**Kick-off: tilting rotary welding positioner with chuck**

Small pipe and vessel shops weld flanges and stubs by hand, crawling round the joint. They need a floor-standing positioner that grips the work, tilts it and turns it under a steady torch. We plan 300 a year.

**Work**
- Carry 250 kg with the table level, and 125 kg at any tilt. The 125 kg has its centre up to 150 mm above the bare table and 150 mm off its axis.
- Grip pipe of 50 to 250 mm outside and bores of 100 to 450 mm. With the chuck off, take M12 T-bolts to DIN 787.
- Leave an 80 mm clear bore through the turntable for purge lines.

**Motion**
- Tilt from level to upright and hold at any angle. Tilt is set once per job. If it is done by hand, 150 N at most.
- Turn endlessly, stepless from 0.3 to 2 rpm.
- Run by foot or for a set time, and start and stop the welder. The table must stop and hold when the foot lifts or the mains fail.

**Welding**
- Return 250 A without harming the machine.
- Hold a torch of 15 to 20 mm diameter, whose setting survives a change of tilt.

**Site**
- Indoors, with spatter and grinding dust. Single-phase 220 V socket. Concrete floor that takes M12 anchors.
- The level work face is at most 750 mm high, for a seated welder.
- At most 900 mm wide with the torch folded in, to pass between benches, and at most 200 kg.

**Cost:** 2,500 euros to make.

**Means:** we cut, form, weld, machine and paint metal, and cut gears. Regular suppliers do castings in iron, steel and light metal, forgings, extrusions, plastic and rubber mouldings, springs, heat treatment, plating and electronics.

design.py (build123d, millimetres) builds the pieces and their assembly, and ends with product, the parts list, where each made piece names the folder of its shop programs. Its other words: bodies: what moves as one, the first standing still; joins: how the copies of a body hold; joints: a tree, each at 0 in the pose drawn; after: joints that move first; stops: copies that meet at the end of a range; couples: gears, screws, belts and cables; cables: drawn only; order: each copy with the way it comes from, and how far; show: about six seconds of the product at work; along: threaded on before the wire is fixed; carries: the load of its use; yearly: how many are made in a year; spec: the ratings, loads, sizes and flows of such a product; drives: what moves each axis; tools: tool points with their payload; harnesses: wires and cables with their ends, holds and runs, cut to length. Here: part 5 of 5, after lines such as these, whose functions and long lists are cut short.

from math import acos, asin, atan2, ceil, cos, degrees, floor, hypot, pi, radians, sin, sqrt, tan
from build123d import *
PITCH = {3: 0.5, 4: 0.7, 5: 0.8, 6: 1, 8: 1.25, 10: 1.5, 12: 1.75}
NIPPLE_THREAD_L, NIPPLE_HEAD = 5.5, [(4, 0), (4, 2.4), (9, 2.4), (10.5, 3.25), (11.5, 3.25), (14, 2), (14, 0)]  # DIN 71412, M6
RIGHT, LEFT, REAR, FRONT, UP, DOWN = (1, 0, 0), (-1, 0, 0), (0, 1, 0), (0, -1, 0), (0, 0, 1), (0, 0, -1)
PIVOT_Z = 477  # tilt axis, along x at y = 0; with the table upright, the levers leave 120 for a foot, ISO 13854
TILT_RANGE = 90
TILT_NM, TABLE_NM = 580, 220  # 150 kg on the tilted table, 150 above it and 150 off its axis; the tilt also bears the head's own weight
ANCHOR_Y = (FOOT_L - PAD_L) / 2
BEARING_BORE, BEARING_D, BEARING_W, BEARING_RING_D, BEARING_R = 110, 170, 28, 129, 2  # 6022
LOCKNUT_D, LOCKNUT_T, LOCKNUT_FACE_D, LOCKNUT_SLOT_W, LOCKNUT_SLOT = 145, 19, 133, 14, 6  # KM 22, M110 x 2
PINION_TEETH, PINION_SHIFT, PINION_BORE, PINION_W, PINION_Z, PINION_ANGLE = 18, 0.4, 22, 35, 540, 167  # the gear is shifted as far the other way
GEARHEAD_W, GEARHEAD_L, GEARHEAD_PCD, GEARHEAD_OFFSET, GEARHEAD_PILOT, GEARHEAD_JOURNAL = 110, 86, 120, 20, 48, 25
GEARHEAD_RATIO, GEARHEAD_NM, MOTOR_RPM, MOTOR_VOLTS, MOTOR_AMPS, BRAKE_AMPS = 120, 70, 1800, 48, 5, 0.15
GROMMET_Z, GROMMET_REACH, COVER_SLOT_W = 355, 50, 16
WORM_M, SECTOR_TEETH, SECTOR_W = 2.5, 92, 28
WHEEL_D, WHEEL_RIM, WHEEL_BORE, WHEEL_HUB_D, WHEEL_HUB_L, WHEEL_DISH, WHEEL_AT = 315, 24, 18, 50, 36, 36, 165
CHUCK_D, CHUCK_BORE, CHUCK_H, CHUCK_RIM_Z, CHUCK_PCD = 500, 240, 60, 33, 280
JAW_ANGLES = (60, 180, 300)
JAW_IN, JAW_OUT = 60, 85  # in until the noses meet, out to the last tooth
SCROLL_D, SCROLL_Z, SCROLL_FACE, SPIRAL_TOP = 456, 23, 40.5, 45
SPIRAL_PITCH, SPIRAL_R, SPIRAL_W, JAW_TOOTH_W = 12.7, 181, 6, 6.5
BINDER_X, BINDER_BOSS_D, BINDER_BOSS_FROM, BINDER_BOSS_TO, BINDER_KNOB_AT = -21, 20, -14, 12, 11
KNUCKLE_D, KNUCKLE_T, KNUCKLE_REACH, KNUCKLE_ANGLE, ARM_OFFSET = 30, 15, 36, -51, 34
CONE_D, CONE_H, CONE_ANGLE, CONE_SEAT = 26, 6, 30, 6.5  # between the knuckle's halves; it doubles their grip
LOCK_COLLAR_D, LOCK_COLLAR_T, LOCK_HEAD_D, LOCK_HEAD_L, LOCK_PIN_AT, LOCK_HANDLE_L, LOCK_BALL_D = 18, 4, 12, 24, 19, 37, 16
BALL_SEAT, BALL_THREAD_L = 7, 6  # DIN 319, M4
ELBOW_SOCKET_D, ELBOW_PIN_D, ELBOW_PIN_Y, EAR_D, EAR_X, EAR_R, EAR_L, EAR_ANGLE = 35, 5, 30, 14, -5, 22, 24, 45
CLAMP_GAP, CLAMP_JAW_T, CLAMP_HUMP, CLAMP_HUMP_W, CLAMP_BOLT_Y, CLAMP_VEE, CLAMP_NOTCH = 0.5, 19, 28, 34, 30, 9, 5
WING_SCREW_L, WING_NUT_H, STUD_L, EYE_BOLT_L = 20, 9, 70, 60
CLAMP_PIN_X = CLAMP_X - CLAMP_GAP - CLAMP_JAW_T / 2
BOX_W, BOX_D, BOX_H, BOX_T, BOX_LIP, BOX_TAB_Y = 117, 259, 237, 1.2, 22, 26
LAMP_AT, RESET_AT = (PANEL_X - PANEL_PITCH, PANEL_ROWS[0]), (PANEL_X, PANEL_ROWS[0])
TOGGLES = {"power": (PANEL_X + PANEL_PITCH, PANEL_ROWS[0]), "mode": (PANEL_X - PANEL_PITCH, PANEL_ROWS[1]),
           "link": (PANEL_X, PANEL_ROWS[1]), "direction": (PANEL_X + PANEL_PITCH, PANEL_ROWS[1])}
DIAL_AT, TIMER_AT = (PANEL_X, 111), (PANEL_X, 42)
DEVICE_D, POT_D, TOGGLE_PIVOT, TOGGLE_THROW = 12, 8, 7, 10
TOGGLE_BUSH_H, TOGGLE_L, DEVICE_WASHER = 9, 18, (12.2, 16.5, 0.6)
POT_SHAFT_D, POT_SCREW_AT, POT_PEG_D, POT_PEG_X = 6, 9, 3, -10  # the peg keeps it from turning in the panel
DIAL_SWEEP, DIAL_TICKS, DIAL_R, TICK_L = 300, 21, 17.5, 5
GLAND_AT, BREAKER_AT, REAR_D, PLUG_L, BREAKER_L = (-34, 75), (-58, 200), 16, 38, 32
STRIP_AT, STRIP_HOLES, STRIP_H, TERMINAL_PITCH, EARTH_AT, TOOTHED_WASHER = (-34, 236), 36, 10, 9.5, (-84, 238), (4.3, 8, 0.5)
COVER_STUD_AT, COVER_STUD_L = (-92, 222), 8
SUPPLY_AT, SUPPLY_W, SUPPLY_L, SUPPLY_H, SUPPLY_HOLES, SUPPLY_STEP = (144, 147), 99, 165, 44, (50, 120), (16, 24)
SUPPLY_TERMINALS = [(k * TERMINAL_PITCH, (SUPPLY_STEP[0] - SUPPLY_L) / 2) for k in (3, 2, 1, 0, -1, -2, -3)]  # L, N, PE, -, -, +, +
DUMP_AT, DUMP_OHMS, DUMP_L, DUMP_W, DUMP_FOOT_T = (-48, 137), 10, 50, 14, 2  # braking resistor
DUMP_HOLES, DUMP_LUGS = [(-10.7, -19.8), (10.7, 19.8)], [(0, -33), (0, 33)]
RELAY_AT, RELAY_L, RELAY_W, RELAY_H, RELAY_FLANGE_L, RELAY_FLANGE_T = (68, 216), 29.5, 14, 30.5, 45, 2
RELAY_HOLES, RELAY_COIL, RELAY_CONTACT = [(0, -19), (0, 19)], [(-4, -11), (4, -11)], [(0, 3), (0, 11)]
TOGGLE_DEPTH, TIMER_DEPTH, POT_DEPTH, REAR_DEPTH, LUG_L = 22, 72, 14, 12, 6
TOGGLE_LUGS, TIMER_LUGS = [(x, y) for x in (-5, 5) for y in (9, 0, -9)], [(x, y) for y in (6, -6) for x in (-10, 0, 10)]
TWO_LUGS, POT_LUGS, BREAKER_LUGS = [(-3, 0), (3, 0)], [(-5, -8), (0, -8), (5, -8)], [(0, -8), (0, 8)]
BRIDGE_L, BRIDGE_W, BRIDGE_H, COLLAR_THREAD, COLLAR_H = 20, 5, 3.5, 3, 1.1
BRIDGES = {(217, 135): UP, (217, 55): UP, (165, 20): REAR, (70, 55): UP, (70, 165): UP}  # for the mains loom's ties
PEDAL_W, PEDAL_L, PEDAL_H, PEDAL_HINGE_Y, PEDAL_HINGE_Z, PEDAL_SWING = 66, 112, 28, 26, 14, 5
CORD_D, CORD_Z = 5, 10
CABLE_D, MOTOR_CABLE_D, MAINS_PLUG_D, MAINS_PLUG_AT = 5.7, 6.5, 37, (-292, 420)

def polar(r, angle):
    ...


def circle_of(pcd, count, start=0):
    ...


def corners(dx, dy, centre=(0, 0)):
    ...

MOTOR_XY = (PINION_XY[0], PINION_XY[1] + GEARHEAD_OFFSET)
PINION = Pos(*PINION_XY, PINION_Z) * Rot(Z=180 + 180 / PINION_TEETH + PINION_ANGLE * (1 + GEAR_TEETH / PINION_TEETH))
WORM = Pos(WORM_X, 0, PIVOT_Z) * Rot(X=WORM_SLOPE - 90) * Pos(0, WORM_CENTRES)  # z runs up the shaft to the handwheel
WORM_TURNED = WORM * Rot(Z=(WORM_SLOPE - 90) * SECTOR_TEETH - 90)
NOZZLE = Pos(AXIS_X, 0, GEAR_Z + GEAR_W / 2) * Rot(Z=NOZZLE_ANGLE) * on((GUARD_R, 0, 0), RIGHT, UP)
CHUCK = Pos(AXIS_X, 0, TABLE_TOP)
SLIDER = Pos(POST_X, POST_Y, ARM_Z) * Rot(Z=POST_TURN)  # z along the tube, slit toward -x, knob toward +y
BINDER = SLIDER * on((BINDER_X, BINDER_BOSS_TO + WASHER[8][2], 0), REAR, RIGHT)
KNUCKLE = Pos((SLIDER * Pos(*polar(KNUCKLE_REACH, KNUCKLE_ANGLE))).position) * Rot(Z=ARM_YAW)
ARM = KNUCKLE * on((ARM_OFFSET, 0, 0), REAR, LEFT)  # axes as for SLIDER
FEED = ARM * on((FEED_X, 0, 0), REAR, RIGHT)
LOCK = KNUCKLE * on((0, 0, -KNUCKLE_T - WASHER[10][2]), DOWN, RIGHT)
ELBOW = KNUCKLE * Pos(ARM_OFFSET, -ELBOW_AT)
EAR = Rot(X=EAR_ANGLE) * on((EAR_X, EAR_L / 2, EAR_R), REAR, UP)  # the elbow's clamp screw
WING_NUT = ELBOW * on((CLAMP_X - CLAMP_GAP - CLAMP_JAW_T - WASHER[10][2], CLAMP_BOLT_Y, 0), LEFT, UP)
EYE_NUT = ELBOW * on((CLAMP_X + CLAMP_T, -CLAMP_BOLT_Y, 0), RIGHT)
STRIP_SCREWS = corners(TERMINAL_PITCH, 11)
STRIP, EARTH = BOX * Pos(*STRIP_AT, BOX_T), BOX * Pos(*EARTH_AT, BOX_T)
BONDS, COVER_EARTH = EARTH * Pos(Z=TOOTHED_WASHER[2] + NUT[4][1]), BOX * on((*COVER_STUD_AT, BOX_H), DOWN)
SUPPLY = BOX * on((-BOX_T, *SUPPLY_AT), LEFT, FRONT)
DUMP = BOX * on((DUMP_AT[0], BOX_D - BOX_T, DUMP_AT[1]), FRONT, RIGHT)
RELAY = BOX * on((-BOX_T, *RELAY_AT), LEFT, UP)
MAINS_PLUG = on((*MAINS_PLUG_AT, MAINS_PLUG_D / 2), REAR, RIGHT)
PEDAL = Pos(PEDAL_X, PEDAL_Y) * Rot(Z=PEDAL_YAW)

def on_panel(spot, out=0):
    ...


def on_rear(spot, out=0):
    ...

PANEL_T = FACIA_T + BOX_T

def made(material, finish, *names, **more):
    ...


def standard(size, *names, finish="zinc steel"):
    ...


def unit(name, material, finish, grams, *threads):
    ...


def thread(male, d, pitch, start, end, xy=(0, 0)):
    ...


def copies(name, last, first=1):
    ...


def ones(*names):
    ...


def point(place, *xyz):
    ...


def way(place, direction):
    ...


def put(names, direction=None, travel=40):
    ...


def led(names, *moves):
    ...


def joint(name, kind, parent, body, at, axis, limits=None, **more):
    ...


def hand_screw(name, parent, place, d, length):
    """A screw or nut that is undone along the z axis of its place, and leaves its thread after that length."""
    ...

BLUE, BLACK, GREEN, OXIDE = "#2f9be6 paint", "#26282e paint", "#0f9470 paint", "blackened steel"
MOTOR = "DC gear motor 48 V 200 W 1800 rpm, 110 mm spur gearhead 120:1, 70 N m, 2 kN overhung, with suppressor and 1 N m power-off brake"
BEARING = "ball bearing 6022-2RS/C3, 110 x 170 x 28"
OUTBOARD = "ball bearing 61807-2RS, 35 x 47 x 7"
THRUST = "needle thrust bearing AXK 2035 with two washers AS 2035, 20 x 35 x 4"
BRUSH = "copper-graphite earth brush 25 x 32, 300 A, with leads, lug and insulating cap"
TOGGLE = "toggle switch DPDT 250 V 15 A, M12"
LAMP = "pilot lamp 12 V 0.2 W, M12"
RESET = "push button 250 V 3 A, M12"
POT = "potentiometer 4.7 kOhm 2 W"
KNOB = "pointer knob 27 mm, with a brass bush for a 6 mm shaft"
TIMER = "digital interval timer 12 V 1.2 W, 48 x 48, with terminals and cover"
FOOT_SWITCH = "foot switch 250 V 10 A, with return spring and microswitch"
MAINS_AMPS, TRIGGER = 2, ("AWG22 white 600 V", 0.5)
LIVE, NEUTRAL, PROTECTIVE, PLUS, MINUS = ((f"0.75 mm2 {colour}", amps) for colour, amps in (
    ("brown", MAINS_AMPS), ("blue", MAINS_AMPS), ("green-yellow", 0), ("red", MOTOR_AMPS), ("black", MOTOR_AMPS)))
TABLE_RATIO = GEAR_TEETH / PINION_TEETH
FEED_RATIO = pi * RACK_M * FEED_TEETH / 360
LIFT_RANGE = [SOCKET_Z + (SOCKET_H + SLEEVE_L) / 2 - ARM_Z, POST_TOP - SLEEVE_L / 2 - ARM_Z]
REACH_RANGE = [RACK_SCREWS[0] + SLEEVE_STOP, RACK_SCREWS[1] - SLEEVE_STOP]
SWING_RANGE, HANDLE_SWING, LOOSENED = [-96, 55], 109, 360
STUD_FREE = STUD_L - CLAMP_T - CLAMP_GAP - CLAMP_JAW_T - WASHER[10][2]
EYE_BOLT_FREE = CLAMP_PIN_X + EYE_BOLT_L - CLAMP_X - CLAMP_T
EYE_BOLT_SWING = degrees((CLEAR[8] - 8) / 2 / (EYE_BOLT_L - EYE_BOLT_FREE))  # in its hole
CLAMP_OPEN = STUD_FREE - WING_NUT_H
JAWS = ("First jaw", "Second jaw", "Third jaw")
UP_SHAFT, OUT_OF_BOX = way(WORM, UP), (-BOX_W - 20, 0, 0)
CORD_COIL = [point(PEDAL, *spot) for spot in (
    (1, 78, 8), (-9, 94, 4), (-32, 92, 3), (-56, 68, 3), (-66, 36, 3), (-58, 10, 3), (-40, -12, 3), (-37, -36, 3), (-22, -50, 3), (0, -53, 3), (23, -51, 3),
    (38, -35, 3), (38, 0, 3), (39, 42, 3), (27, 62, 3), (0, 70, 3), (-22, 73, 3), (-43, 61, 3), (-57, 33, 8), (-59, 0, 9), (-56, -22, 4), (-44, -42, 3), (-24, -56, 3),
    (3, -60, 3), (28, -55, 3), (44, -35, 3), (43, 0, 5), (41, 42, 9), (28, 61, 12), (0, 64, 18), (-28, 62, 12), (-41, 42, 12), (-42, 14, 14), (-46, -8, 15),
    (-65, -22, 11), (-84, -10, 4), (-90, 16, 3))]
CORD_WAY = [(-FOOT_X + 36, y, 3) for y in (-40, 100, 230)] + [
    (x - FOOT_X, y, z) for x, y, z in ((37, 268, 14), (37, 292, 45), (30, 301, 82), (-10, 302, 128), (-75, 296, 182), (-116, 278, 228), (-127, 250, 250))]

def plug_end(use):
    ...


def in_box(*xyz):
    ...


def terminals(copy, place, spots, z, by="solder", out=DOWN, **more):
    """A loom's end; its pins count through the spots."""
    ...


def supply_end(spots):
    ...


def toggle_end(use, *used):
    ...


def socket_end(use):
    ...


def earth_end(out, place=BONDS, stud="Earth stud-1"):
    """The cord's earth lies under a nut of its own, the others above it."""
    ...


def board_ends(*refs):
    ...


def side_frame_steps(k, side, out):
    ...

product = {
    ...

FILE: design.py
    "pieces": {
        **made("mild steel S235", BLUE, "Foot", "Foot pad", "Left side plate", "Right side plate", "Pivot cap", "Guard tab", "Grease nozzle"),
        **made("steel DC01", BLUE, "Gear guard", "Guard lid", "Box chassis", "Box cover"),
        **made("mild steel S235", BLACK, "Head channel", "Head end plate", "Sector end plate", "Head floor", "Guard floor", "Lower cover", "Bracket plate", "Bracket beam", "Post socket"),
        **made("structural steel S355", BLACK, "Bearing boss", "Left trunnion", "Right trunnion"),
        **made("mild steel S235", OXIDE, "Tie rod", "Table", "Retaining ring"),
        **made("acetal (POM)", "black plastic", "Box spacer"),
        **made("structural steel S355", OXIDE, "Chuck lever"),
        **made("structural steel S355", "steel", "Bearing spacer"),
        **made("steel C45", OXIDE, "Pivot housing", "Worm shaft"),
        **made("ductile iron GJS-600", OXIDE, "Spindle", "Tilt sector"),
        **made("ductile iron GJS-600", BLACK, "Worm bracket"),
        **made("alloy steel 42CrMo4", OXIDE, "Stop pin", "Tilt worm", "Drive pinion", "Table gear", "Scroll", *JAWS),
        **made("bronze CuSn12", "bronze", "Pivot bush", "Shaft bush", "Bracket bush", "Feed bush"),
        **made("cast iron", GREEN, "Chuck body", inside="cast iron"),
        **made("G10 laminate", "#c4b04a plastic", "Brush insulator"),
        **made("aluminium 6061-T6", "aluminium", "Brush holder"),
        **made("aluminium A356", "aluminium", "Post sleeve", "Arm sleeve", "Binder knob", "Reach knob", "Torch elbow", "Torch clamp", "Torch clamp cap"),
        **made("mild steel S235", "chrome", "Post", "Torch arm"),
        **made("steel C45", "zinc steel", "Binder screw", "Arm rack", "Feed pinion", "Swivel spigot"),
        **made("alloy steel 42CrMo4", "zinc steel", "Lock screw"),
        **made("alloy steel 42CrMo4", "chrome", "Lock handle"),
        **made("steel DC01", "zinc steel", "Spring seat"),
        **made("ABS V0", "#e9edf5 plastic", "Facia"),
        **made("FR4", "green", "Speed board"),
        **made("stainless steel 304", "stainless steel", "Brush spring"),
        **made("mild steel S235", OXIDE, "Pinion yoke"),

        **standard("ISO4762 M4x14 with thread lock", "Post pinch screw"),
        **standard("ISO4762 M4x16 with thread lock", "Arm pinch screw"),
        **standard("ISO4762 M5x12 with thread lock", "Spigot screw"),
        **standard("ISO4762 M5x12", "Lower cover screw", finish=OXIDE),
        **standard("ISO4762 M6x10", "Guard screw"),
        **standard("ISO4762 M6x12", "Pivot housing screw"),
        **standard("ISO4762 M6x16", "Spacer screw"),
        **standard("ISO4762 M6x16 with thread lock", "Retaining ring screw", "Handwheel screw"),
        **standard("ISO4762 M6x25 with thread lock", "Bracket eye screw"),
        **standard("ISO4762 M6x45 with thread lock", "Yoke screw"),
        **standard("ISO4762 M8x16", "Pivot cap screw"),
        **standard("ISO4762 M8x20", "Bracket screw"),
        **standard("ISO7380 M8x16 with thread lock", "Lever screw", "Shaft end screw", finish=OXIDE),
        **standard("ISO4762 M8x20 with thread lock", "Table screw"),
        **standard("ISO4762 M8x25 with thread lock", "Table gear screw"),
        **standard("ISO4762 M8x25", "Motor screw"),
        **standard("ISO4762 M10x20 with thread lock", "Tie rod screw", "Worm bracket screw"),
        **standard("ISO4762 M10x30", "Sector screw", finish=OXIDE),
        **standard("ISO4762 M12x60", "Chuck screw", finish=OXIDE),
        **standard("ISO7045 M3x6", "Board screw", "Box cover screw", "Floor screw"),
        **standard("ISO7045 M3x8", "Resistor screw", "Relay screw"),
        **standard("ISO7045 M4x6", "Supply screw"),
        **standard("ISO7045 M4x12", "Brush holder screw"),
        **standard("ISO7045 M4x12", "Rack screw", finish=OXIDE),
        **standard("ISO7045 M6x12", "Box screw"),
        **standard("ISO7045 M6x12 with thread lock", "Swivel screw"),
        **standard("ISO7045 M6x16", "Insulator screw"),
        **standard("ISO7045 M6x25", "Handle screw"),
        **standard("ISO4026 M4x5", "Knob set screw", finish=OXIDE),
        **standard("ISO4026 M8x12", "Post set screw", finish=OXIDE),
        **standard("ISO7089 M6", "Guard washer", "Insulator washer"),
        **standard("ISO7089 M8", "Pivot cap washer", "Motor washer", "Bracket washer", "Binder washer"),
        **standard("ISO7089 M10", "Tie rod washer", "Worm bracket washer", "Lock screw washer", "Wing nut washer"),
        **standard("ISO4032 M3", "Resistor nut", "Relay nut"),
        **standard("ISO4032 M4", "Earth nut"),
        **standard("ISO7040 M6", "Handle nut"),
        **standard("ISO4032 M8", "Eye bolt nut"),
        **standard("STANDOFF M3x10", "Board standoff"),
        **standard("STUD M4x16", "Earth stud"),

        **{f"{side} weld bead": unit("MIG filler wire ISO 14341-A G3Si1, as laid", "mild steel S235", BLUE, 40) for side in ("Left", "Right")},
        "Lock handle pin": unit("spring pin ISO 8752 3 x 12", "spring steel", OXIDE, 0.4),
        "Elbow pin": unit("spring pin ISO 8752 5 x 32", "spring steel", OXIDE, 3),
        "Worm pin": unit("spring pin ISO 8752 6 x 32", "spring steel", OXIDE, 5),
        "Eye bolt pin": unit("spring pin ISO 8752 8 x 30", "spring steel", "zinc steel", 8),
        "Sector pin": unit("spring pin ISO 8752 10 x 40", "spring steel", OXIDE, 15),
        "Grease nipple": unit("grease nipple DIN 71412 C, M6", "steel", "zinc steel", 7, thread(True, 6, PITCH[6], 0, -NIPPLE_THREAD_L)),
        "Gear grease nipple": unit("grease nipple DIN 71412 A, M6", "steel", "zinc steel", 3, thread(True, 6, PITCH[6], 0, -NIPPLE_THREAD_L)),
        "Key": unit("parallel key DIN 6885 A 6 x 6 x 28", "steel C45", "steel", 8),
        "Shaft end washer": unit("shaft end washer 8.4 x 28 x 4, hardened", "steel C45", OXIDE, 20),
        "Handwheel washer": unit("extra wide washer ISO 7094 6.6 x 22 x 2", "steel", "zinc steel", 5),
        **{name: unit("wide washer ISO 7093 6.4 x 18 x 1.6", "steel", "zinc steel", 3) for name in ("Swivel washer", "Handle washer")},
        **{f"{use} lock washer": unit(f"split lock washer DIN 7980, size {d}", "spring steel", "zinc steel", grams)
           for use, d, grams in (("Pivot cap", 8, 1.2), ("Motor", 8, 1.2), ("Insulator", 6, 0.6))},
        "Bearing outer ring": unit(BEARING, "bearing steel 100Cr6", "steel", 1300),
        "Bearing inner ring": unit(BEARING, "bearing steel 100Cr6", "steel", 650),
        "Pinion bearing outer ring": unit(OUTBOARD, "bearing steel 100Cr6", "steel", 20),
        "Pinion bearing inner ring": unit(OUTBOARD, "bearing steel 100Cr6", "steel", 10),
        "Spindle locknut": unit("shaft nut DIN 981 KM 22, M110 x 2", "steel", "steel", 950, thread(False, BEARING_BORE, 2, 0, LOCKNUT_T)),
        "Tab washer": unit("tab lock washer DIN 5406 MB 22", "steel", "steel", 90),
        "Thrust washer": unit(THRUST, "bearing steel 100Cr6", "steel", 5),
        "Thrust needle cage": unit(THRUST, "bearing steel 100Cr6", "steel", 6),
        "Gear motor": unit(MOTOR, "steel", "#2b3442 paint", 6900, *[thread(False, 8, PITCH[8], 0, -20, spot) for spot in circle_of(GEARHEAD_PCD, 4, 45)]),
        "Gear motor shaft": unit(MOTOR, "steel", "steel", 220, thread(False, 8, PITCH[8], PINION_W - 0.5, PINION_W - 16.5)),
        "Motor end cap": unit(MOTOR, "aluminium", "#c9cdcc paint", 400),
        "Motor brush cap": unit(MOTOR, "bakelite", "black plastic", 5),
        "Handwheel": unit("three-spoke handwheel 315 mm, keyed bore 18, with revolving grip", "aluminium", "aluminium", 1950),
        "Earth brush": unit(BRUSH, "copper graphite", "#9a7468 paint", 250),
        "Brush leads": unit(BRUSH, "copper", "black rubber", 70),
        "Earth lug": unit(BRUSH, "copper", "zinc steel", 25),
        "Brush spring cap": unit(BRUSH, "ceramic", "white plastic", 7),
        "Ball knob": unit("ball knob DIN 319 C, 16 mm, M4, thread lock", "steel", "chrome", 16, thread(False, 4, PITCH[4], 1.5, BALL_THREAD_L + 1.5)),
        "Wing screw": unit("wing screw DIN 316 M6 x 20, American form", "steel", "zinc steel", 12, thread(True, 6, PITCH[6], 0, -WING_SCREW_L)),
        "Wing nut": unit("wing nut M10, short wings", "steel", "zinc steel", 17, thread(False, 10, PITCH[10], 0, WING_NUT_H)),
        "Clamp stud": unit("stud bolt DIN 976 M10 x 70, thread lock", "steel", "zinc steel", 36, thread(True, 10, PITCH[10], 0, STUD_L)),
        "Eye bolt": unit("eye bolt DIN 444 LB M8 x 60", "steel", "zinc steel", 32, thread(True, 8, PITCH[8], 20, EYE_BOLT_L)),
        "Box handle": unit("bridge handle, holes 117 mm", "PA6-GF30", "black plastic", 55),
        "Toggle switch": unit(TOGGLE, "brass", "chrome", 22, thread(True, DEVICE_D, 1, -PANEL_T, TOGGLE_BUSH_H)),
        "Toggle lever": unit(TOGGLE, "brass", "chrome", 3),
        "Toggle washer": unit("panel washer 12.2 x 16.5 x 0.6", "brass", "chrome", 0.5),
        "Device nut": unit("panel nut M12 x 1", "brass", "chrome", 1.2, thread(False, DEVICE_D, 1, 0, 2.5)),
        "Pilot lamp": unit(LAMP, "PA6 V0", "dark grey plastic", 5, thread(True, DEVICE_D, 1, 0, -TOGGLE_DEPTH)),
        "Pilot lamp lens": unit(LAMP, "PC", "#d8232a plastic", 1),
        "Reset switch": unit(RESET, "PA6 V0", "dark grey plastic", 6, thread(True, DEVICE_D, 1, 0, -TOGGLE_DEPTH)),
        "Reset button": unit(RESET, "PC", "#0fae55 plastic", 1),
        "Potentiometer": unit(POT, "steel", "zinc steel", 18, thread(True, POT_D, 0.75, -PANEL_T, 4)),
        "Potentiometer shaft": unit(POT, "brass", "brass", 5),
        "Potentiometer nut": unit("panel nut M8 x 0.75", "brass", "chrome", 1, thread(False, POT_D, 0.75, 0, 2)),
        "Speed knob": unit(KNOB, "bakelite", "black plastic", 9, thread(False, 4, PITCH[4], POT_SCREW_AT, POT_SCREW_AT, (0, -POT_SHAFT_D / 2)) | {"from": (0, -11, POT_SCREW_AT)}),
        "Speed knob cap": unit(KNOB, "aluminium", "aluminium", 1),
        "Timer": unit(TIMER, "ABS V0", "light grey plastic", 170),
        "Timer display": unit(TIMER, "PC", "#8c2f36 plastic", 1),
        "Timer window": unit(TIMER, "PC", "clear", 9),
        "Timer clip": unit("panel clip for a 48 x 48 timer", "PA6", "black plastic", 8),
        "Rear socket": unit("circular panel socket 16 mm, 125 V 7 A", "zinc", "chrome", 12, thread(True, REAR_D, 1, 0, -REAR_DEPTH), thread(True, REAR_D, 1, 2, 9)),
        "Cable plug": unit("circular cable plug 16 mm, 125 V 7 A", "zinc", "chrome", 18, thread(False, REAR_D, 1, 3, 9)),
        "Mains gland": unit("cable gland M16 x 1.5 for a 6 mm cord", "PA6", "black plastic", 7, thread(True, REAR_D, 1.5, 0, -8)),
        "Gland nut": unit("lock nut M16 x 1.5", "brass", "chrome", 3, thread(False, REAR_D, 1.5, 0, 3)),
        "Mains plug": unit("mains plug CEE 7/7, 250 V 16 A, moulded on its cord", "PVC", "black plastic", 45),
        "Rear nut": unit("panel nut M16 x 1", "brass", "chrome", 3, thread(False, REAR_D, 1, 0, 3)),
        "Circuit breaker": unit("resettable thermal fuse 250 V 3 A, M12", "PA6 V0", "black plastic", 20, thread(True, DEVICE_D, 1, -BOX_T, 8)),
        "Power supply": unit("enclosed switching power supply, 230 V to 48 V 250 W", "aluminium", "aluminium", 700, *[thread(False, 4, PITCH[4], 0, 6, spot) for spot in corners(*SUPPLY_HOLES)]),
        "Braking resistor": unit(f"aluminium-housed wirewound resistor {DUMP_OHMS} ohm, size 50 W", "aluminium", "#c9a43c paint", 32),
        "Mains relay": unit("flange relay with tabs, coil 230 V AC 1 W, one make contact, reinforced insulation", "PC", "black plastic", 20),
        "Terminal strip": unit("barrier terminal strip, 2 ways, 600 V 15 A", "PA6 V0", "black plastic", 20),
        "Cover stud": unit("weld stud ISO 13918 PT M4 x 8", "mild steel S235", "copper", 1, thread(True, 4, PITCH[4], 0, COVER_STUD_L)),
        "Toothed washer": unit("toothed lock washer DIN 6798 A 4.3", "spring steel", "zinc steel", 0.2),
        "Foot switch": unit(FOOT_SWITCH, "steel", BLACK, 110),
        "Foot switch treadle": unit(FOOT_SWITCH, "steel", BLACK, 90),
    },

    # The thrust bearings and the washers under hand screws float, and the handwheel's grip revolves; each is listed with what it sits on
    # The brush creeps up its holder as it wears, on limp leads, and is listed with the head; foot switch and mains plug lie loose, and are listed with the frame
    "bodies": {
        "frame": ["Foot-1"],
        "worm": ones("Tilt worm", "Worm shaft", "Worm pin", "Handwheel", "Handwheel washer", "Handwheel screw") + ["Key-2"] + copies("Thrust washer", 4) + copies("Thrust needle cage", 2),
        "head": ones("Head channel", "Head end plate", "Sector end plate", "Head floor", "Bearing boss", "Left trunnion", "Right trunnion", "Lower cover", "Tilt sector",
                     "Gear motor", "Motor end cap", "Gear guard", "Guard lid", "Brush insulator", "Brush holder", "Spring seat", "Earth brush", "Brush leads", "Earth lug", "Brush spring cap", "Brush spring",
                     "Pinion yoke", "Pinion bearing outer ring", "Grease nozzle", "Gear grease nipple", "Bracket plate", "Bracket beam", "Post socket", "Post")
        + [c for name in ("Pivot cap", "Pivot cap washer", "Pivot cap lock washer", "Pivot cap screw", "Bearing outer ring", "Motor brush cap", "Guard floor", "Guard tab", "Guard washer", "Guard screw",
                          "Insulator washer", "Insulator lock washer", "Insulator screw", "Brush holder screw", "Post set screw", "Sector pin") for c in copies(name, 2)]
        + [c for name in ("Sector screw", "Lower cover screw", "Motor washer", "Motor lock washer", "Motor screw", "Yoke screw", "Bracket washer", "Bracket screw") for c in copies(name, 4)],
        "pinion": ones("Gear motor shaft", "Drive pinion", "Pinion bearing inner ring", "Key", "Shaft end washer", "Shaft end screw"),
        "table": ones("Spindle", "Bearing spacer", "Tab washer", "Spindle locknut", "Table gear", "Table", "Chuck body", "Retaining ring") + copies("Bearing inner ring", 2)
        + copies("Table gear screw", 6) + copies("Table screw", 8) + copies("Retaining ring screw", 6) + copies("Chuck screw", 3),
        "scroll": ["Scroll-1", "Grease nipple-3"] + copies("Chuck lever", 4) + copies("Lever screw", 8),
        **{name.lower(): ones(name) for name in JAWS},
        "post sleeve": ones("Post sleeve") + copies("Post pinch screw", 2),
        "binder": ones("Binder screw", "Binder knob", "Binder washer"),
        "arm sleeve": ones("Arm sleeve", "Feed bush") + copies("Arm pinch screw", 2),
        "lock screw": ones("Lock screw", "Lock handle pin", "Lock screw washer"),
        "lock handle": ones("Lock handle", "Ball knob"),
        "reach knob": ones("Feed pinion", "Reach knob", "Knob set screw"),
        "arm": ones("Torch arm", "Arm rack", "Torch elbow", "Elbow pin") + copies("Rack screw", 2),
        "wing screw": ["Wing screw-1"],
        "torch clamp": ones("Swivel spigot", "Swivel washer", "Swivel screw", "Torch clamp", "Clamp stud") + copies("Spigot screw", 2),
        "clamp cap": ones("Torch clamp cap", "Eye bolt pin"),
        "eye bolt": ["Eye bolt-1"],
        "wing nut": ones("Wing nut", "Wing nut washer"),
        "eye bolt nut": ["Eye bolt nut-1"],
        **{f"{use} toggle": [f"Toggle lever-{k}"] for k, use in enumerate(TOGGLES, 1)},
        "reset button": ["Reset button-1"],
        "speed knob": ones("Potentiometer shaft", "Speed knob", "Speed knob cap") + ["Knob set screw-2"],
        "treadle": ["Foot switch treadle-1"],
    },
    "joins": [
        # MIG fillet welds; only the side plates' beads are drawn
        *[[f"Foot pad-{k}", f"Foot-{(k + 2) // 3}", "weld"] for k in range(1, 7)],
        ["Left side plate-1", "Foot-1", "weld"], ["Right side plate-1", "Foot-2", "weld"], ["Left weld bead-1", "Foot-1", "weld"], ["Right weld bead-1", "Foot-2", "weld"],
        *[[name, "Head channel-1", "weld"] for name in ones("Head end plate", "Sector end plate", "Bearing boss", "Head floor") + copies("Guard floor", 2)],
        ["Head floor-1", "Bearing boss-1", "weld"], ["Head floor-1", "Sector end plate-1", "weld"],
        ["Left trunnion-1", "Head end plate-1", "weld"], ["Right trunnion-1", "Sector end plate-1", "weld"],
        *[[name, "Gear guard-1", "weld"] for name in copies("Guard tab", 2) + ones("Guard lid", "Grease nozzle")],
        ["Bracket beam-1", "Bracket plate-1", "weld"], ["Post socket-1", "Bracket beam-1", "weld"],
        *[[f"Pivot bush-{k}", f"Pivot housing-{k}", "press"] for k in (1, 2)], *[[name, "Worm bracket-1", "press"] for name in copies("Shaft bush", 2) + ["Bracket bush-1"]],
        *[[name, holder, "press"] for name in copies("Sector pin", 2) for holder in ones("Tilt sector", "Sector end plate")],
        *[[f"{a}-{k}", b, "press"] for a, b in (("Bearing outer ring", "Bearing boss-1"), ("Bearing inner ring", "Spindle-1")) for k in (1, 2)],
        ["Pinion bearing inner ring-1", "Drive pinion-1", "press"], ["Feed bush-1", "Arm sleeve-1", "press"], ["Binder knob-1", "Binder screw-1", "press"],
        ["Worm pin-1", "Worm shaft-1", "press"], ["Worm pin-1", "Tilt worm-1", "press"], ["Elbow pin-1", "Torch arm-1", "press"], ["Elbow pin-1", "Torch elbow-1", "press"],
        ["Lock handle pin-1", "Lock screw-1", "press"], ["Eye bolt pin-1", "Torch clamp cap-1", "press"],
        ["Timer clip-1", "Timer-1", "clamp"],
        *[[name, "Box chassis-1", "press"] for name in copies("Board standoff", 4) + ["Earth stud-1"]],  # self-clinching
        ["Cover stud-1", "Box cover-1", "weld"],  # by capacitor discharge, which leaves no mark outside
    ],
    "joints": [
        joint("handwheel", "hinge", "frame", "worm", point(WORM), way(WORM, DOWN), [0, TILT_RANGE * SECTOR_TEETH]),
        joint("tilt", "hinge", "frame", "head", (0, 0, PIVOT_Z), RIGHT, [0, TILT_RANGE], holds_by=["Tilt sector-1", "Tilt worm-1"]),
        joint("table", "hinge", "head", "table", point(CHUCK), UP),
        joint("pinion", "hinge", "head", "pinion", point(PINION), UP),
        joint("scroll", "hinge", "table", "scroll", point(CHUCK, 0, 0, SCROLL_FACE), DOWN, [-JAW_IN * 360 / SPIRAL_PITCH, JAW_OUT * 360 / SPIRAL_PITCH],
              holds_by=["Scroll-1", "First jaw-1"]),  # the spiral's 0.6 degree lead locks on the jaws' teeth
        *[joint(name.lower(), "slide", "table", name.lower(), point(CHUCK, *polar(SPIRAL_R, angle), CHUCK_H), (*polar(1, angle), 0), [-JAW_IN, JAW_OUT], comes_out=True)
          for name, angle in zip(JAWS, JAW_ANGLES)],
        joint("torch lift", "turn-slide", "head", "post sleeve", point(SLIDER), UP, LIFT_RANGE, holds_by=["Post sleeve-1", "Post-1"], comes_out=True,
              after={"binder": LOOSENED, "torch lift.turn": 120, "table": 45}),
        hand_screw("binder", "post sleeve", BINDER, 8, -BINDER_BOSS_FROM),
        joint("torch swing", "hinge", "post sleeve", "arm sleeve", point(KNUCKLE), UP, SWING_RANGE, holds_by=["Arm sleeve-1", "Post sleeve-1"], after={"lock screw": LOOSENED}),
        hand_screw("lock screw", "arm sleeve", LOCK, 10, KNUCKLE_T + CONE_H),
        joint("lock handle", "hinge", "lock screw", "lock handle", point(LOCK, 0, 0, LOCK_PIN_AT), way(LOCK, RIGHT), [-HANDLE_SWING, HANDLE_SWING], holds_by="hand"),
        joint("torch reach", "slide", "arm sleeve", "arm", point(ARM), way(ARM, DOWN), REACH_RANGE, holds_by=["Arm sleeve-1", "Torch arm-1"]),
        joint("reach knob", "hinge", "arm sleeve", "reach knob", point(FEED), UP),
        joint("torch swivel", "hinge", "arm", "torch clamp", point(ELBOW), way(ELBOW, RIGHT), holds_by=["Torch elbow-1", "Swivel spigot-1"], after={"wing screw": LOOSENED}),
        hand_screw("wing screw", "arm", ELBOW * EAR, 6, WING_SCREW_L - EAR_L / 2),
        # With both nuts off, the cap comes right off and its eye bolt swings free
        joint("clamp cap", "slide", "torch clamp", "clamp cap", point(WING_NUT), way(ELBOW, LEFT), [-CLAMP_GAP, CLAMP_OPEN], holds_by=["Wing nut washer-1", "Torch clamp cap-1"],
              after={"wing nut": 360 * CLAMP_OPEN / PITCH[10], "eye bolt nut": 360 * CLAMP_OPEN / PITCH[8]}),
        hand_screw("wing nut", "torch clamp", WING_NUT, 10, STUD_FREE),
        joint("eye bolt", "hinge", "clamp cap", "eye bolt", point(ELBOW, CLAMP_PIN_X, -CLAMP_BOLT_Y, 0), UP, [-EYE_BOLT_SWING, EYE_BOLT_SWING], after={"eye bolt nut": LOOSENED}),
        hand_screw("eye bolt nut", "eye bolt", EYE_NUT, 8, EYE_BOLT_FREE),
        *[joint(f"{use} toggle", "hinge", "frame", f"{use} toggle", point(on_panel(spot, TOGGLE_PIVOT)), LEFT, [0, 2 * TOGGLE_THROW], holds_by=[f"Toggle lever-{k}", f"Toggle switch-{k}"])
          for k, (use, spot) in enumerate(TOGGLES.items(), 1)],
        joint("reset button", "slide", "frame", "reset button", point(on_panel(RESET_AT)), REAR, [0, 2]),
        joint("speed knob", "hinge", "frame", "speed knob", point(on_panel(DIAL_AT)), REAR, [-DIAL_SWEEP / 2, DIAL_SWEEP / 2], holds_by=["Potentiometer shaft-1", "Potentiometer-1"]),
        joint("pedal", "hinge", "frame", "treadle", point(PEDAL, 0, PEDAL_HINGE_Y, PEDAL_HINGE_Z), way(PEDAL, RIGHT), [0, PEDAL_SWING]),
    ],
    "stops": [
        *[{"joint": "tilt", "at": at, "between": ["Tilt sector-1", "Stop pin-1"]} for at in (0, TILT_RANGE)],
        {"joint": "torch lift.slide", "at": LIFT_RANGE[0], "between": ["Post sleeve-1", "Post socket-1"]},
        *[{"joint": "torch reach", "at": at, "between": [screw, "Arm sleeve-1"]} for at, screw in zip(REACH_RANGE, copies("Rack screw", 2))],
    ],
    "couples": [
        {"follows": "tilt", "drive": "handwheel", "ratio": 1 / SECTOR_TEETH, "between": ["Tilt sector-1", "Tilt worm-1"]},
        {"follows": "pinion", "drive": "table", "ratio": -TABLE_RATIO, "between": ["Drive pinion-1", "Table gear-1"]},
        *[{"follows": name.lower(), "drive": "scroll", "ratio": SPIRAL_PITCH / 360, "between": [f"{name}-1", "Scroll-1"]} for name in JAWS],
        {"follows": "reach knob", "drive": "torch reach", "ratio": 1 / FEED_RATIO, "between": ["Feed pinion-1", "Arm rack-1"]},
    ],
    # 70 N m at the gearhead x 106/18 x 0.96 = 396 N m; 1800 rpm / 707 = 2.5 rpm. The board's overload trip sets the rating, and its current limit the peak, 385 when cold.
    # That puts 3.1 kN on the pinion: 1.4 kN at most stay on the gearhead's shaft, and 2.1 kN at most go to the outboard bearing, which bears 3.3 kN at rest.
    "drives": [{"joint": "table", "by": ["Gear motor-1", "Gear motor shaft-1"], "rated": 300, "peak": 340,
                "speed": round(6 * MOTOR_RPM / GEARHEAD_RATIO / TABLE_RATIO), "brake": True}],
    "tools": [{"on": "Chuck body-1", "at": point(CHUCK, 0, 0, CHUCK_H), "payload_kg": 300}],  # with the table level; tilted, it is rated for 150 kg
    "harnesses": [
        {"name": "Mains cord", "after": "Mains plug-1",
         "ends": {"plug": {"on": "Mains plug-1", "by": "mould", "at": point(MAINS_PLUG), "out": FRONT},
                  "jacket": {"by": "strip", "at": point(on_rear(GLAND_AT, -20)), "along": FRONT},
                  "strip": terminals("Terminal strip-1", STRIP, STRIP_SCREWS[1::2], STRIP_H + 2.5, "ferrule", UP), "earth": earth_end(LEFT, EARTH)},
         "holds": {"gland": {"by": "Mains gland-1", "at": point(on_rear(GLAND_AT, 10)), "along": REAR}},
         "runs": [["plug", 370, "gland", 30, "jacket"],  # drawn without its spare 2 m
                  {"via": ["jacket", 68, "strip"], "cover": "sleeve"}, ["jacket", 135, "earth"]],
         "cables": [{"kind": "3x0.75 cable", "d": CABLE_D, "from": "plug", "to": "jacket",
                     "cores": [["L", "1", "1", "brown", MAINS_AMPS], ["N", "2", "2", "blue", MAINS_AMPS], ["PE", "3", "3", "green-yellow", 0]]}],
         "wires": [["L", "jacket.1", "strip.1", *LIVE], ["N", "jacket.2", "strip.2", *NEUTRAL], ["PE", "jacket.3", "earth.1", *PROTECTIVE]]},
        {"name": "Mains loom", "after": "Supply screw-4",
         "ends": {"strip": terminals("Terminal strip-1", STRIP, STRIP_SCREWS[::2], STRIP_H + 2.5, "ferrule", UP), "earth": earth_end(RIGHT),
                  "fuse": terminals("Circuit breaker-1", on_rear(BREAKER_AT), BREAKER_LUGS, -BOX_T - BREAKER_L, "spade 6.3"), "power": toggle_end("power", 2, 1, 5, 4),
                  "supply": supply_end(SUPPLY_TERMINALS[:3]), "coil": terminals("Mains relay-1", RELAY, RELAY_COIL, RELAY_H, "spade 2.8", UP)},
         "holds": {**{f"tie {k}": {"tie": "Box chassis-1", "at": in_box(-BOX_T - BRIDGE_H - 4, *spot), "along": along} for k, (spot, along) in enumerate(BRIDGES.items(), 1)},
                   "rear": {"at": in_box(-12, 195, 24), "along": REAR}, "front": {"at": in_box(-12, 105, 22), "along": REAR}},
         "runs": [{"via": ["fuse", 115, "tie 1", 82, "tie 2", 42, "rear", 32, "tie 3", 62, "front", 54, "tie 4", 112, "tie 5", 65, "power"], "cover": "sleeve"},
                  {"via": ["strip", 52, "rear"], "cover": "sleeve"}, {"via": ["supply", 50, "front"], "cover": "sleeve"}, ["earth", 90, "rear"],
                  {"via": ["tie 5", 90, "coil"], "cover": "sleeve"}],
         "wires": [["L", "strip.1", "fuse.1", *LIVE], ["L FUSED", "fuse.2", "power.1", *LIVE], ["L ON", "power.2", "supply.1", *LIVE],
                   ["N", "strip.2", "power.3", *NEUTRAL], ["N ON", "power.4", "supply.2", *NEUTRAL], ["PE", "earth.1", "supply.3", *PROTECTIVE],
                   ["L ON", "supply.1", "coil.1", *LIVE], ["N ON", "supply.2", "coil.2", *NEUTRAL]]},
        {"name": "Cover earth", "after": "Supply screw-4",
         "ends": {"earth": earth_end((*polar(1, -135), 0)), "cover": earth_end(FRONT, COVER_EARTH, "Cover stud-1")},
         "runs": [["earth", 290, in_box(-104, 165, 120), "cover"]],
         "wires": [["PE", "earth.1", "cover.1", *PROTECTIVE]]},
        {"name": "Supply lead", "after": "Supply screw-4",
         "ends": {"supply": supply_end(SUPPLY_TERMINALS[4:6]), **board_ends("J1")},
         "runs": [["supply", 70, "J1"]],
         "wires": [["+48V", "supply.2", "J1.1", *PLUS], ["GND", "supply.1", "J1.2", *MINUS]]},
        {"name": "Motor loom", "after": "Supply screw-4",
         "ends": {"link": toggle_end("link", 1, 2), "motor": socket_end("motor"), "welder": socket_end("welder"), **board_ends("J2", "J6")},
         "holds": {"front": {"at": in_box(-48, 80, 150), "along": REAR}, "tape": {"by": "tape", "on": "Power supply-1", "at": point(SUPPLY, 0, 0, SUPPLY_H + 2.5), "along": REAR},
                   "rear": {"at": in_box(-76, 196, 143), "along": REAR}, "low": {"at": in_box(-86, 204, 92), "along": UP}},
         "runs": [["link", 60, "front", 70, "tape", 64, "rear", 56, "motor"], ["J2", 140, "front"],
                  ["rear", 58, "low", 80, "J6"], ["low", 52, "welder"]],
         "wires": [["A1", "J2.2", "motor.1", *PLUS], ["A2", "J2.3", "motor.2", *MINUS],
                   ["BUS", "J2.1", "motor.4", "0.75 mm2 orange", BRAKE_AMPS], ["RELEASE", "J2.4", "motor.5", "0.75 mm2 grey", BRAKE_AMPS],
                   ["WELD_A", "J6.1", "link.1", *TRIGGER], ["LINK", "link.2", "welder.1", *TRIGGER], ["WELD_B", "J6.4", "welder.2", *TRIGGER]]},
        {"name": "Resistor lead", "after": "Supply screw-4",
         "ends": {"resistor": terminals("Braking resistor-1", DUMP, DUMP_LUGS, DUMP_W / 2 + 1, out=UP), **board_ends("J7")},
         "runs": [["J7", 135, "resistor"]],
         "wires": [["FUSED", "J7.1", "resistor.1", "0.75 mm2 orange silicone", 1], ["DUMP", "J7.3", "resistor.2", "0.75 mm2 white silicone", 1]]},
        {"name": "Panel loom", "after": "Supply screw-4",
         "ends": {"timer": terminals("Timer-1", on_panel(TIMER_AT), TIMER_LUGS, -TIMER_DEPTH - 2.5, "ferrule"), "mode": toggle_end("mode", 0, 1, 2), **board_ends("J4", "J8"),
                  "relay": terminals("Mains relay-1", RELAY, RELAY_CONTACT, RELAY_H, "spade 4.8", UP),
                  "lamp": terminals("Pilot lamp-1", on_panel(LAMP_AT), TWO_LUGS, -TOGGLE_DEPTH - LUG_L),
                  "reset": terminals("Reset switch-1", on_panel(RESET_AT), TWO_LUGS, -TOGGLE_DEPTH - LUG_L)},
         "holds": {"low": {"at": in_box(-92, 110, 75), "along": UP}, "middle": {"at": in_box(-90, 70, 140), "along": UP}, "high": {"at": in_box(-80, 66, 178), "along": UP}},
         "runs": [{"via": ["J4", 70, "low", 85, "middle", 42, "high"], "cover": "ties"}, ["timer", 65, "low"], ["mode", 50, "middle"], ["lamp", 50, "high"], ["reset", 55, "high"],
                  ["J8", 75, "low"], ["relay", 65, "high"]],
         "wires": [[net, a, b, f"AWG24 {colour}", 0.2] for net, a, b, colour in (
             ("FOOT", "J4.1", "mode.1", "yellow"), ("RUN", "J4.2", "mode.2", "orange"), ("AUTO", "timer.4", "mode.3", "violet"), ("CONTROL", "J4.5", "timer.3", "red"),
             ("CONTROL", "J4.3", "lamp.1", "red"), ("GND", "J4.6", "lamp.2", "black"), ("CONTROL", "J4.4", "timer.1", "red"), ("GND", "J4.7", "timer.2", "black"),
             ("START", "timer.5", "reset.1", "white"), ("START COMMON", "timer.6", "reset.2", "grey"), ("+12V", "J8.1", "relay.1", "red"), ("ARMED", "J8.3", "relay.2", "pink"))]},
        {"name": "Speed lead", "after": "Supply screw-4",
         "ends": {"pot": terminals("Potentiometer-1", on_panel(DIAL_AT), POT_LUGS, -POT_DEPTH - LUG_L), "direction": toggle_end("direction", 0, 1, 2), **board_ends("J3")},
         "holds": {"fork": {"at": in_box(-58, 62, 105), "along": UP}},
         "runs": [{"via": ["J3", 110, "fork"], "cover": "twisted"}, ["fork", 45, "pot"], ["fork", 80, "direction"]],
         "wires": [[net, a, b, f"AWG24 {colour}"] for net, a, b, colour in (
             ("FORWARD", "J3.5", "direction.1", "red"), ("REVERSE", "J3.4", "direction.3", "black"), ("POT_HIGH", "direction.2", "pot.3", "yellow"),
             ("WIPER", "J3.2", "pot.2", "white"), ("POT_LOW", "J3.1", "pot.1", "grey"))]},
        {"name": "Pedal lead", "after": "Supply screw-4",
         "ends": {"socket": socket_end("pedal"), **board_ends("J5")},
         "runs": [{"via": ["J5", 90, "socket"], "cover": "twisted"}],
         "wires": [["CONTROL", "J5.1", "socket.1", "AWG24 red", 0.1], ["FOOT", "J5.2", "socket.2", "AWG24 yellow", 0.1]]},
        {"name": "Pedal cord",
         "ends": {"pedal": {"on": "Foot switch-1", "by": "lead", "at": point(PEDAL, 0, PEDAL_L / 2 + 3, CORD_Z), "out": way(PEDAL, REAR)}, "plug": plug_end("pedal")},
         "runs": [{"via": ["pedal", 1745, *CORD_COIL, *CORD_WAY, "plug"], "dressed": True}],
         "cables": [{"kind": "2x0.5 cable", "d": CORD_D, "from": "pedal", "to": "plug", "cores": [["CONTROL", "1", "1", "brown", 0.1], ["FOOT", "2", "2", "blue", 0.1]]}]},
        {"name": "Motor cable",
         "ends": {"motor": {"on": "Gear motor-1", "by": "lead", "at": (MOTOR_XY[0], MOTOR_XY[1] + GROMMET_REACH, GROMMET_Z), "out": REAR}, "plug": plug_end("motor")},
         "runs": [["motor", 545, (-230, 345, 300), "plug"]],
         "cables": [{"kind": "4x0.75 cable", "d": MOTOR_CABLE_D, "from": "motor", "to": "plug",
                     "cores": [["A1", "1", "1", "brown", MOTOR_AMPS], ["A2", "2", "2", "blue", MOTOR_AMPS], ["BUS", "4", "4", "black", BRAKE_AMPS], ["RELEASE", "5", "5", "grey", BRAKE_AMPS]]}]},
    ],
    "order": [
        {"group": "left frame", "steps": side_frame_steps(1, "Left", LEFT) + [
            put(copies("Pivot housing screw", 4), RIGHT), put(copies("Box spacer", 4), LEFT), put(copies("Spacer screw", 4), RIGHT)]},
        {"group": "right frame", "steps": side_frame_steps(2, "Right", RIGHT) + [
            {"group": "worm bracket", "steps": [
                put("Worm bracket-1"), put("Shaft bush-1", way(WORM, DOWN)), put("Shaft bush-2", UP_SHAFT), put("Bracket bush-1", LEFT)]},
            put("@worm bracket", LEFT), put(copies("Bracket eye screw", 4), LEFT), put(copies("Worm bracket washer", 4), RIGHT), put(copies("Worm bracket screw", 4), RIGHT)]},
        {"group": "head", "steps": [
            put("Head channel-1"), put("Bearing boss-1", UP, 110),
            put("Head end plate-1", LEFT), put("Sector end plate-1", RIGHT), put("Head floor-1", DOWN, 60), put(copies("Guard floor", 2), UP),
            put("Left trunnion-1", LEFT), put("Right trunnion-1", RIGHT),
            put(ones("Gear motor", "Gear motor shaft", "Motor end cap") + copies("Motor brush cap", 2), DOWN, 170),
            put(copies("Motor washer", 4), UP), put(copies("Motor lock washer", 4), UP), put(copies("Motor screw", 4), UP),
            {"group": "spindle", "steps": [
                put("Spindle-1"), put("Table gear-1", DOWN, 160), put(copies("Table gear screw", 6), UP),
                put(["Bearing outer ring-1", "Bearing inner ring-1"], DOWN, 130), put("Bearing spacer-1", DOWN, 100)]},
            # The boss is warmed, so that the outer rings slip in; each bearing is pressed by its inner ring only.
            put("Key-1", way(PINION, RIGHT), 15), put("@spindle", UP, 170), put(["Bearing outer ring-2", "Bearing inner ring-2"], DOWN, 70),
            put("Tab washer-1", DOWN), put("Spindle locknut-1", DOWN),
            {"group": "pinion", "steps": [put("Drive pinion-1"), put(ones("Pinion bearing inner ring", "Pinion bearing outer ring"), UP)]},
            put("@pinion", UP, 60), put("Shaft end washer-1", UP), put("Shaft end screw-1", UP), put("Pinion yoke-1", UP, 60), put(copies("Yoke screw", 4), UP, 60),
            put("Lower cover-1", DOWN, 160), put(copies("Lower cover screw", 4), DOWN),
            put("Tilt sector-1", RIGHT, 90), put(copies("Sector pin", 2), RIGHT, 100), put(copies("Sector screw", 4), RIGHT, 100),
            put("Brush insulator-1", FRONT), put(copies("Insulator washer", 2), FRONT), put(copies("Insulator lock washer", 2), FRONT), put(copies("Insulator screw", 2), FRONT),
            {"group": "brush", "steps": [
                put(ones("Earth brush", "Brush spring cap", "Brush leads", "Earth lug")), put("Brush holder-1", UP, 60),
                led("Brush spring-1", (0, 0, -4), (0, -40, 0)), led("Spring seat-1", (0, 0, -1), (0, 40, 0))]},
            put("@brush", FRONT), put(copies("Brush holder screw", 2), REAR),
            {"group": "guard", "steps": [put("Gear guard-1"), put(copies("Guard tab", 2), DOWN), put("Guard lid-1", UP),
                                         put("Grease nozzle-1", way(NOZZLE, UP)), put("Gear grease nipple-1", way(NOZZLE, UP))]},
            put("@guard", UP, 70), put(copies("Guard washer", 2), UP, 60), put(copies("Guard screw", 2), UP, 70)]},
        put("@right frame"), put("@head", LEFT, 60), put(copies("Tie rod", 2), LEFT), put("@left frame", LEFT, 60),
        *[put(names, out) for k, out in ((1, LEFT), (2, RIGHT)) for names in (
            copies("Tie rod washer", 2 * k, 2 * k - 1), copies("Tie rod screw", 2 * k, 2 * k - 1), f"Pivot cap-{k}", f"Pivot cap washer-{k}", f"Pivot cap lock washer-{k}", f"Pivot cap screw-{k}")],
        put("Tilt worm-1", way(WORM, REAR), 60), *[put([f"Thrust washer-{k}", f"Thrust needle cage-{k}", f"Thrust washer-{k + 2}"], way(WORM, REAR), 50) for k in (1, 2)],
        put("Worm shaft-1", UP_SHAFT, 160), put("Worm pin-1", way(WORM_TURNED, LEFT), 50), put("Key-2", way(WORM_TURNED, RIGHT), 15), put("Stop pin-1", RIGHT, 50),
        put(copies("Grease nipple", 2), way(WORM, REAR)), put("Table-1", UP), put(copies("Table screw", 8), UP),
        {"group": "chuck", "steps": [
            put("Chuck body-1"), *[put(f"{name}-1", (*polar(1, angle), 0), 190) for name, angle in zip(JAWS, JAW_ANGLES)],
            put("Scroll-1", DOWN, 50), put("Grease nipple-3", DOWN), put("Retaining ring-1", DOWN), put(copies("Retaining ring screw", 6), DOWN),
            put(copies("Chuck lever", 4), DOWN), put(copies("Lever screw", 8), DOWN)]},
        put("@chuck", UP), put(copies("Chuck screw", 3), UP, 80),
        {"group": "bracket", "steps": [put("Bracket plate-1"), put("Bracket beam-1", REAR), put("Post socket-1", RIGHT)]},
        put("@bracket", REAR, 150), put(copies("Bracket washer", 4), REAR), put(copies("Bracket screw", 4), REAR),
        put("Handwheel-1", UP_SHAFT), put("Handwheel washer-1", UP_SHAFT), put("Handwheel screw-1", UP_SHAFT),
        put("Post-1", UP, 70), put(copies("Post set screw", 2), REAR),
        {"group": "post sleeve", "steps": [
            put("Post sleeve-1"), put(copies("Post pinch screw", 2), way(BINDER, UP)),
            {"group": "binder", "steps": [put("Binder screw-1"), put("Binder knob-1", way(BINDER, UP)), put("Binder washer-1", way(BINDER, DOWN))]},
            put("@binder", way(BINDER, UP))]},
        put("@post sleeve", UP, 220),
        {"group": "torch clamp", "steps": [
            put("Swivel spigot-1"), put("Torch clamp-1", way(ELBOW, LEFT)), put(copies("Spigot screw", 2), way(ELBOW, LEFT)), put("Clamp stud-1", way(ELBOW, LEFT)),
            {"group": "clamp cap", "steps": [put("Torch clamp cap-1"), put("Eye bolt-1", way(ELBOW, FRONT)), put("Eye bolt pin-1", UP)]},
            put("@clamp cap", way(ELBOW, LEFT), 70), put("Wing nut washer-1", way(ELBOW, LEFT)), put("Wing nut-1", way(ELBOW, LEFT)), put("Eye bolt nut-1", way(ELBOW, RIGHT))]},
        {"group": "arm", "steps": [
            put("Torch arm-1"), put("Torch elbow-1", way(ARM, DOWN)), put("Elbow pin-1", UP), put("Arm rack-1", way(ARM, LEFT)), put("Rack screw-1", way(ARM, LEFT)),
            put("Arm sleeve-1", way(ARM, UP), 230), put("Rack screw-2", way(ARM, LEFT)), put(copies("Arm pinch screw", 2), UP),
            put("Feed pinion-1", UP), put("Feed bush-1", UP), put("Reach knob-1", UP), put("Knob set screw-1", way(ARM, RIGHT), 6),
            put("@torch clamp", way(ELBOW, LEFT)), put("Swivel washer-1", way(ELBOW, RIGHT)), put("Swivel screw-1", way(ELBOW, RIGHT)), put("Wing screw-1", way(ELBOW * EAR, UP))]},
        put("@arm", UP),
        {"group": "lock", "steps": [put("Lock screw-1"), put("Lock handle-1", DOWN), put("Lock handle pin-1", way(LOCK, RIGHT)), put("Ball knob-1", DOWN), put("Lock screw washer-1", UP)]},
        put("@lock", DOWN),
        {"group": "box", "steps": [
            put("Box chassis-1"), put(copies("Board standoff", 4) + ["Earth stud-1"], DOWN), *[put(f"{name}-{k}", UP, 20) for k in (1, 2) for name in ("Toothed washer", "Earth nut")],
            led("Speed board-1", (0, 0, 30), OUT_OF_BOX), led(copies("Board screw", 4), (0, 0, 70), OUT_OF_BOX), put("Facia-1", FRONT),
            *[led([f"Toggle switch-{k}", f"Toggle lever-{k}"], (0, 60, 0), OUT_OF_BOX) for k in range(1, 5)], put(copies("Toggle washer", 4), FRONT), put(copies("Device nut", 4), FRONT),
            put(ones("Pilot lamp", "Pilot lamp lens"), FRONT), put(ones("Reset switch", "Reset button"), FRONT), put(copies("Device nut", 6, 5), REAR),
            put(ones("Potentiometer", "Potentiometer shaft"), REAR), put("Potentiometer nut-1", FRONT), put(ones("Speed knob", "Speed knob cap"), FRONT), put("Knob set screw-2", DOWN, 12),
            put(ones("Timer", "Timer display", "Timer window"), FRONT, 100), put("Timer clip-1", REAR, 75),
            led("Terminal strip-1", (0, 0, 30), (0, -20, 0), OUT_OF_BOX), led(copies("Floor screw", 2), (0, 0, 70), (0, -20, 0), OUT_OF_BOX),
            put(copies("Rear socket", 3) + ["Mains gland-1"], REAR), led(copies("Rear nut", 3) + ["Gland nut-1"], (0, -30, 0), OUT_OF_BOX),
            led("Circuit breaker-1", (0, -40, 0), OUT_OF_BOX), put("Device nut-7", REAR),
            led("Braking resistor-1", (0, -30, 0), OUT_OF_BOX), put(copies("Resistor screw", 2), REAR), led(copies("Resistor nut", 2), (0, -30, 0), OUT_OF_BOX),
            put("Mains relay-1", LEFT, 130), put(copies("Relay screw", 2), RIGHT), put(copies("Relay nut", 2), LEFT, 130),
            put("Power supply-1", LEFT, 130), put(copies("Supply screw", 4), RIGHT)]},
        put("@box", LEFT), put(copies("Box screw", 4), LEFT, 140), put("Mains plug-1", UP),
        {"group": "cover", "steps": [
            put("Box cover-1"), put("Cover stud-1", DOWN), put("Toothed washer-3", DOWN), put("Earth nut-3", DOWN),
            put("Box handle-1", UP), put(copies("Handle screw", 2), UP, 60), put(copies("Handle washer", 2), DOWN), put(copies("Handle nut", 2), DOWN)]},
        put("@cover", LEFT, 130), put(copies("Box cover screw", 4), LEFT), put(copies("Box cover screw", 6, 5), UP),
        put(ones("Foot switch", "Foot switch treadle"), UP), put(copies("Cable plug", 3), REAR),
    ],
    "show": [
        {"move": {"scroll": 540, "binder": LOOSENED, "wing screw": LOOSENED}, "seconds": 1},
        {"move": {"torch lift.slide": -70, "torch reach": 40, "torch swivel": -30}, "seconds": 0.8},
        {"move": {"binder": 0, "wing screw": 0, "power toggle": 2 * TOGGLE_THROW, "speed knob": 90}, "seconds": 0.3},
        {"move": {"handwheel": 60 * SECTOR_TEETH}, "seconds": 1.5},
        {"move": {"pedal": PEDAL_SWING}, "seconds": 0.3},
        {"move": {"table": 360}, "seconds": 2.5, "steady": True},
    ],
    "carries": [{"on": ["Chuck body-1"], "newtons": 2950}],
    # It stands free only when empty or with the table level. The 150 kg tilted hold on four M12 floor anchors through its feet:
    # the worm puts the whole tilting moment into the right frame, whose rear anchor then holds down about 0.5 kN.
    "spec": {
        "size": [774, 939, 1107], "grams": 175000, "volts": 220, "watts": 250,
        "mates": [["Table-1", f"PCD {CHUCK_PCD}"], ["Drive pinion-1", f"keyed hub {PINION_BORE}"], ["Worm shaft-1", f"keyed shaft {WHEEL_BORE}"], ["Box chassis-1", "cutout 48"],
                  *[[name, f"holes {2 * ANCHOR_Y:g}"] for name in copies("Foot", 2)]],
        "work": [{"drive": "handwheel", "by": "arm", "out": "tilt", "travel": TILT_RANGE, "newtons": 1000 * TILT_NM}],
        "loads": [{"on": "Chuck body-1", "newtons": 2950, "way": DOWN, "at": point(CHUCK, 0, 0, CHUCK_H)},
                  {"joint": "tilt", "newton_metres": TILT_NM}, {"joint": "table", "newton_metres": TABLE_NM}],
    },
}
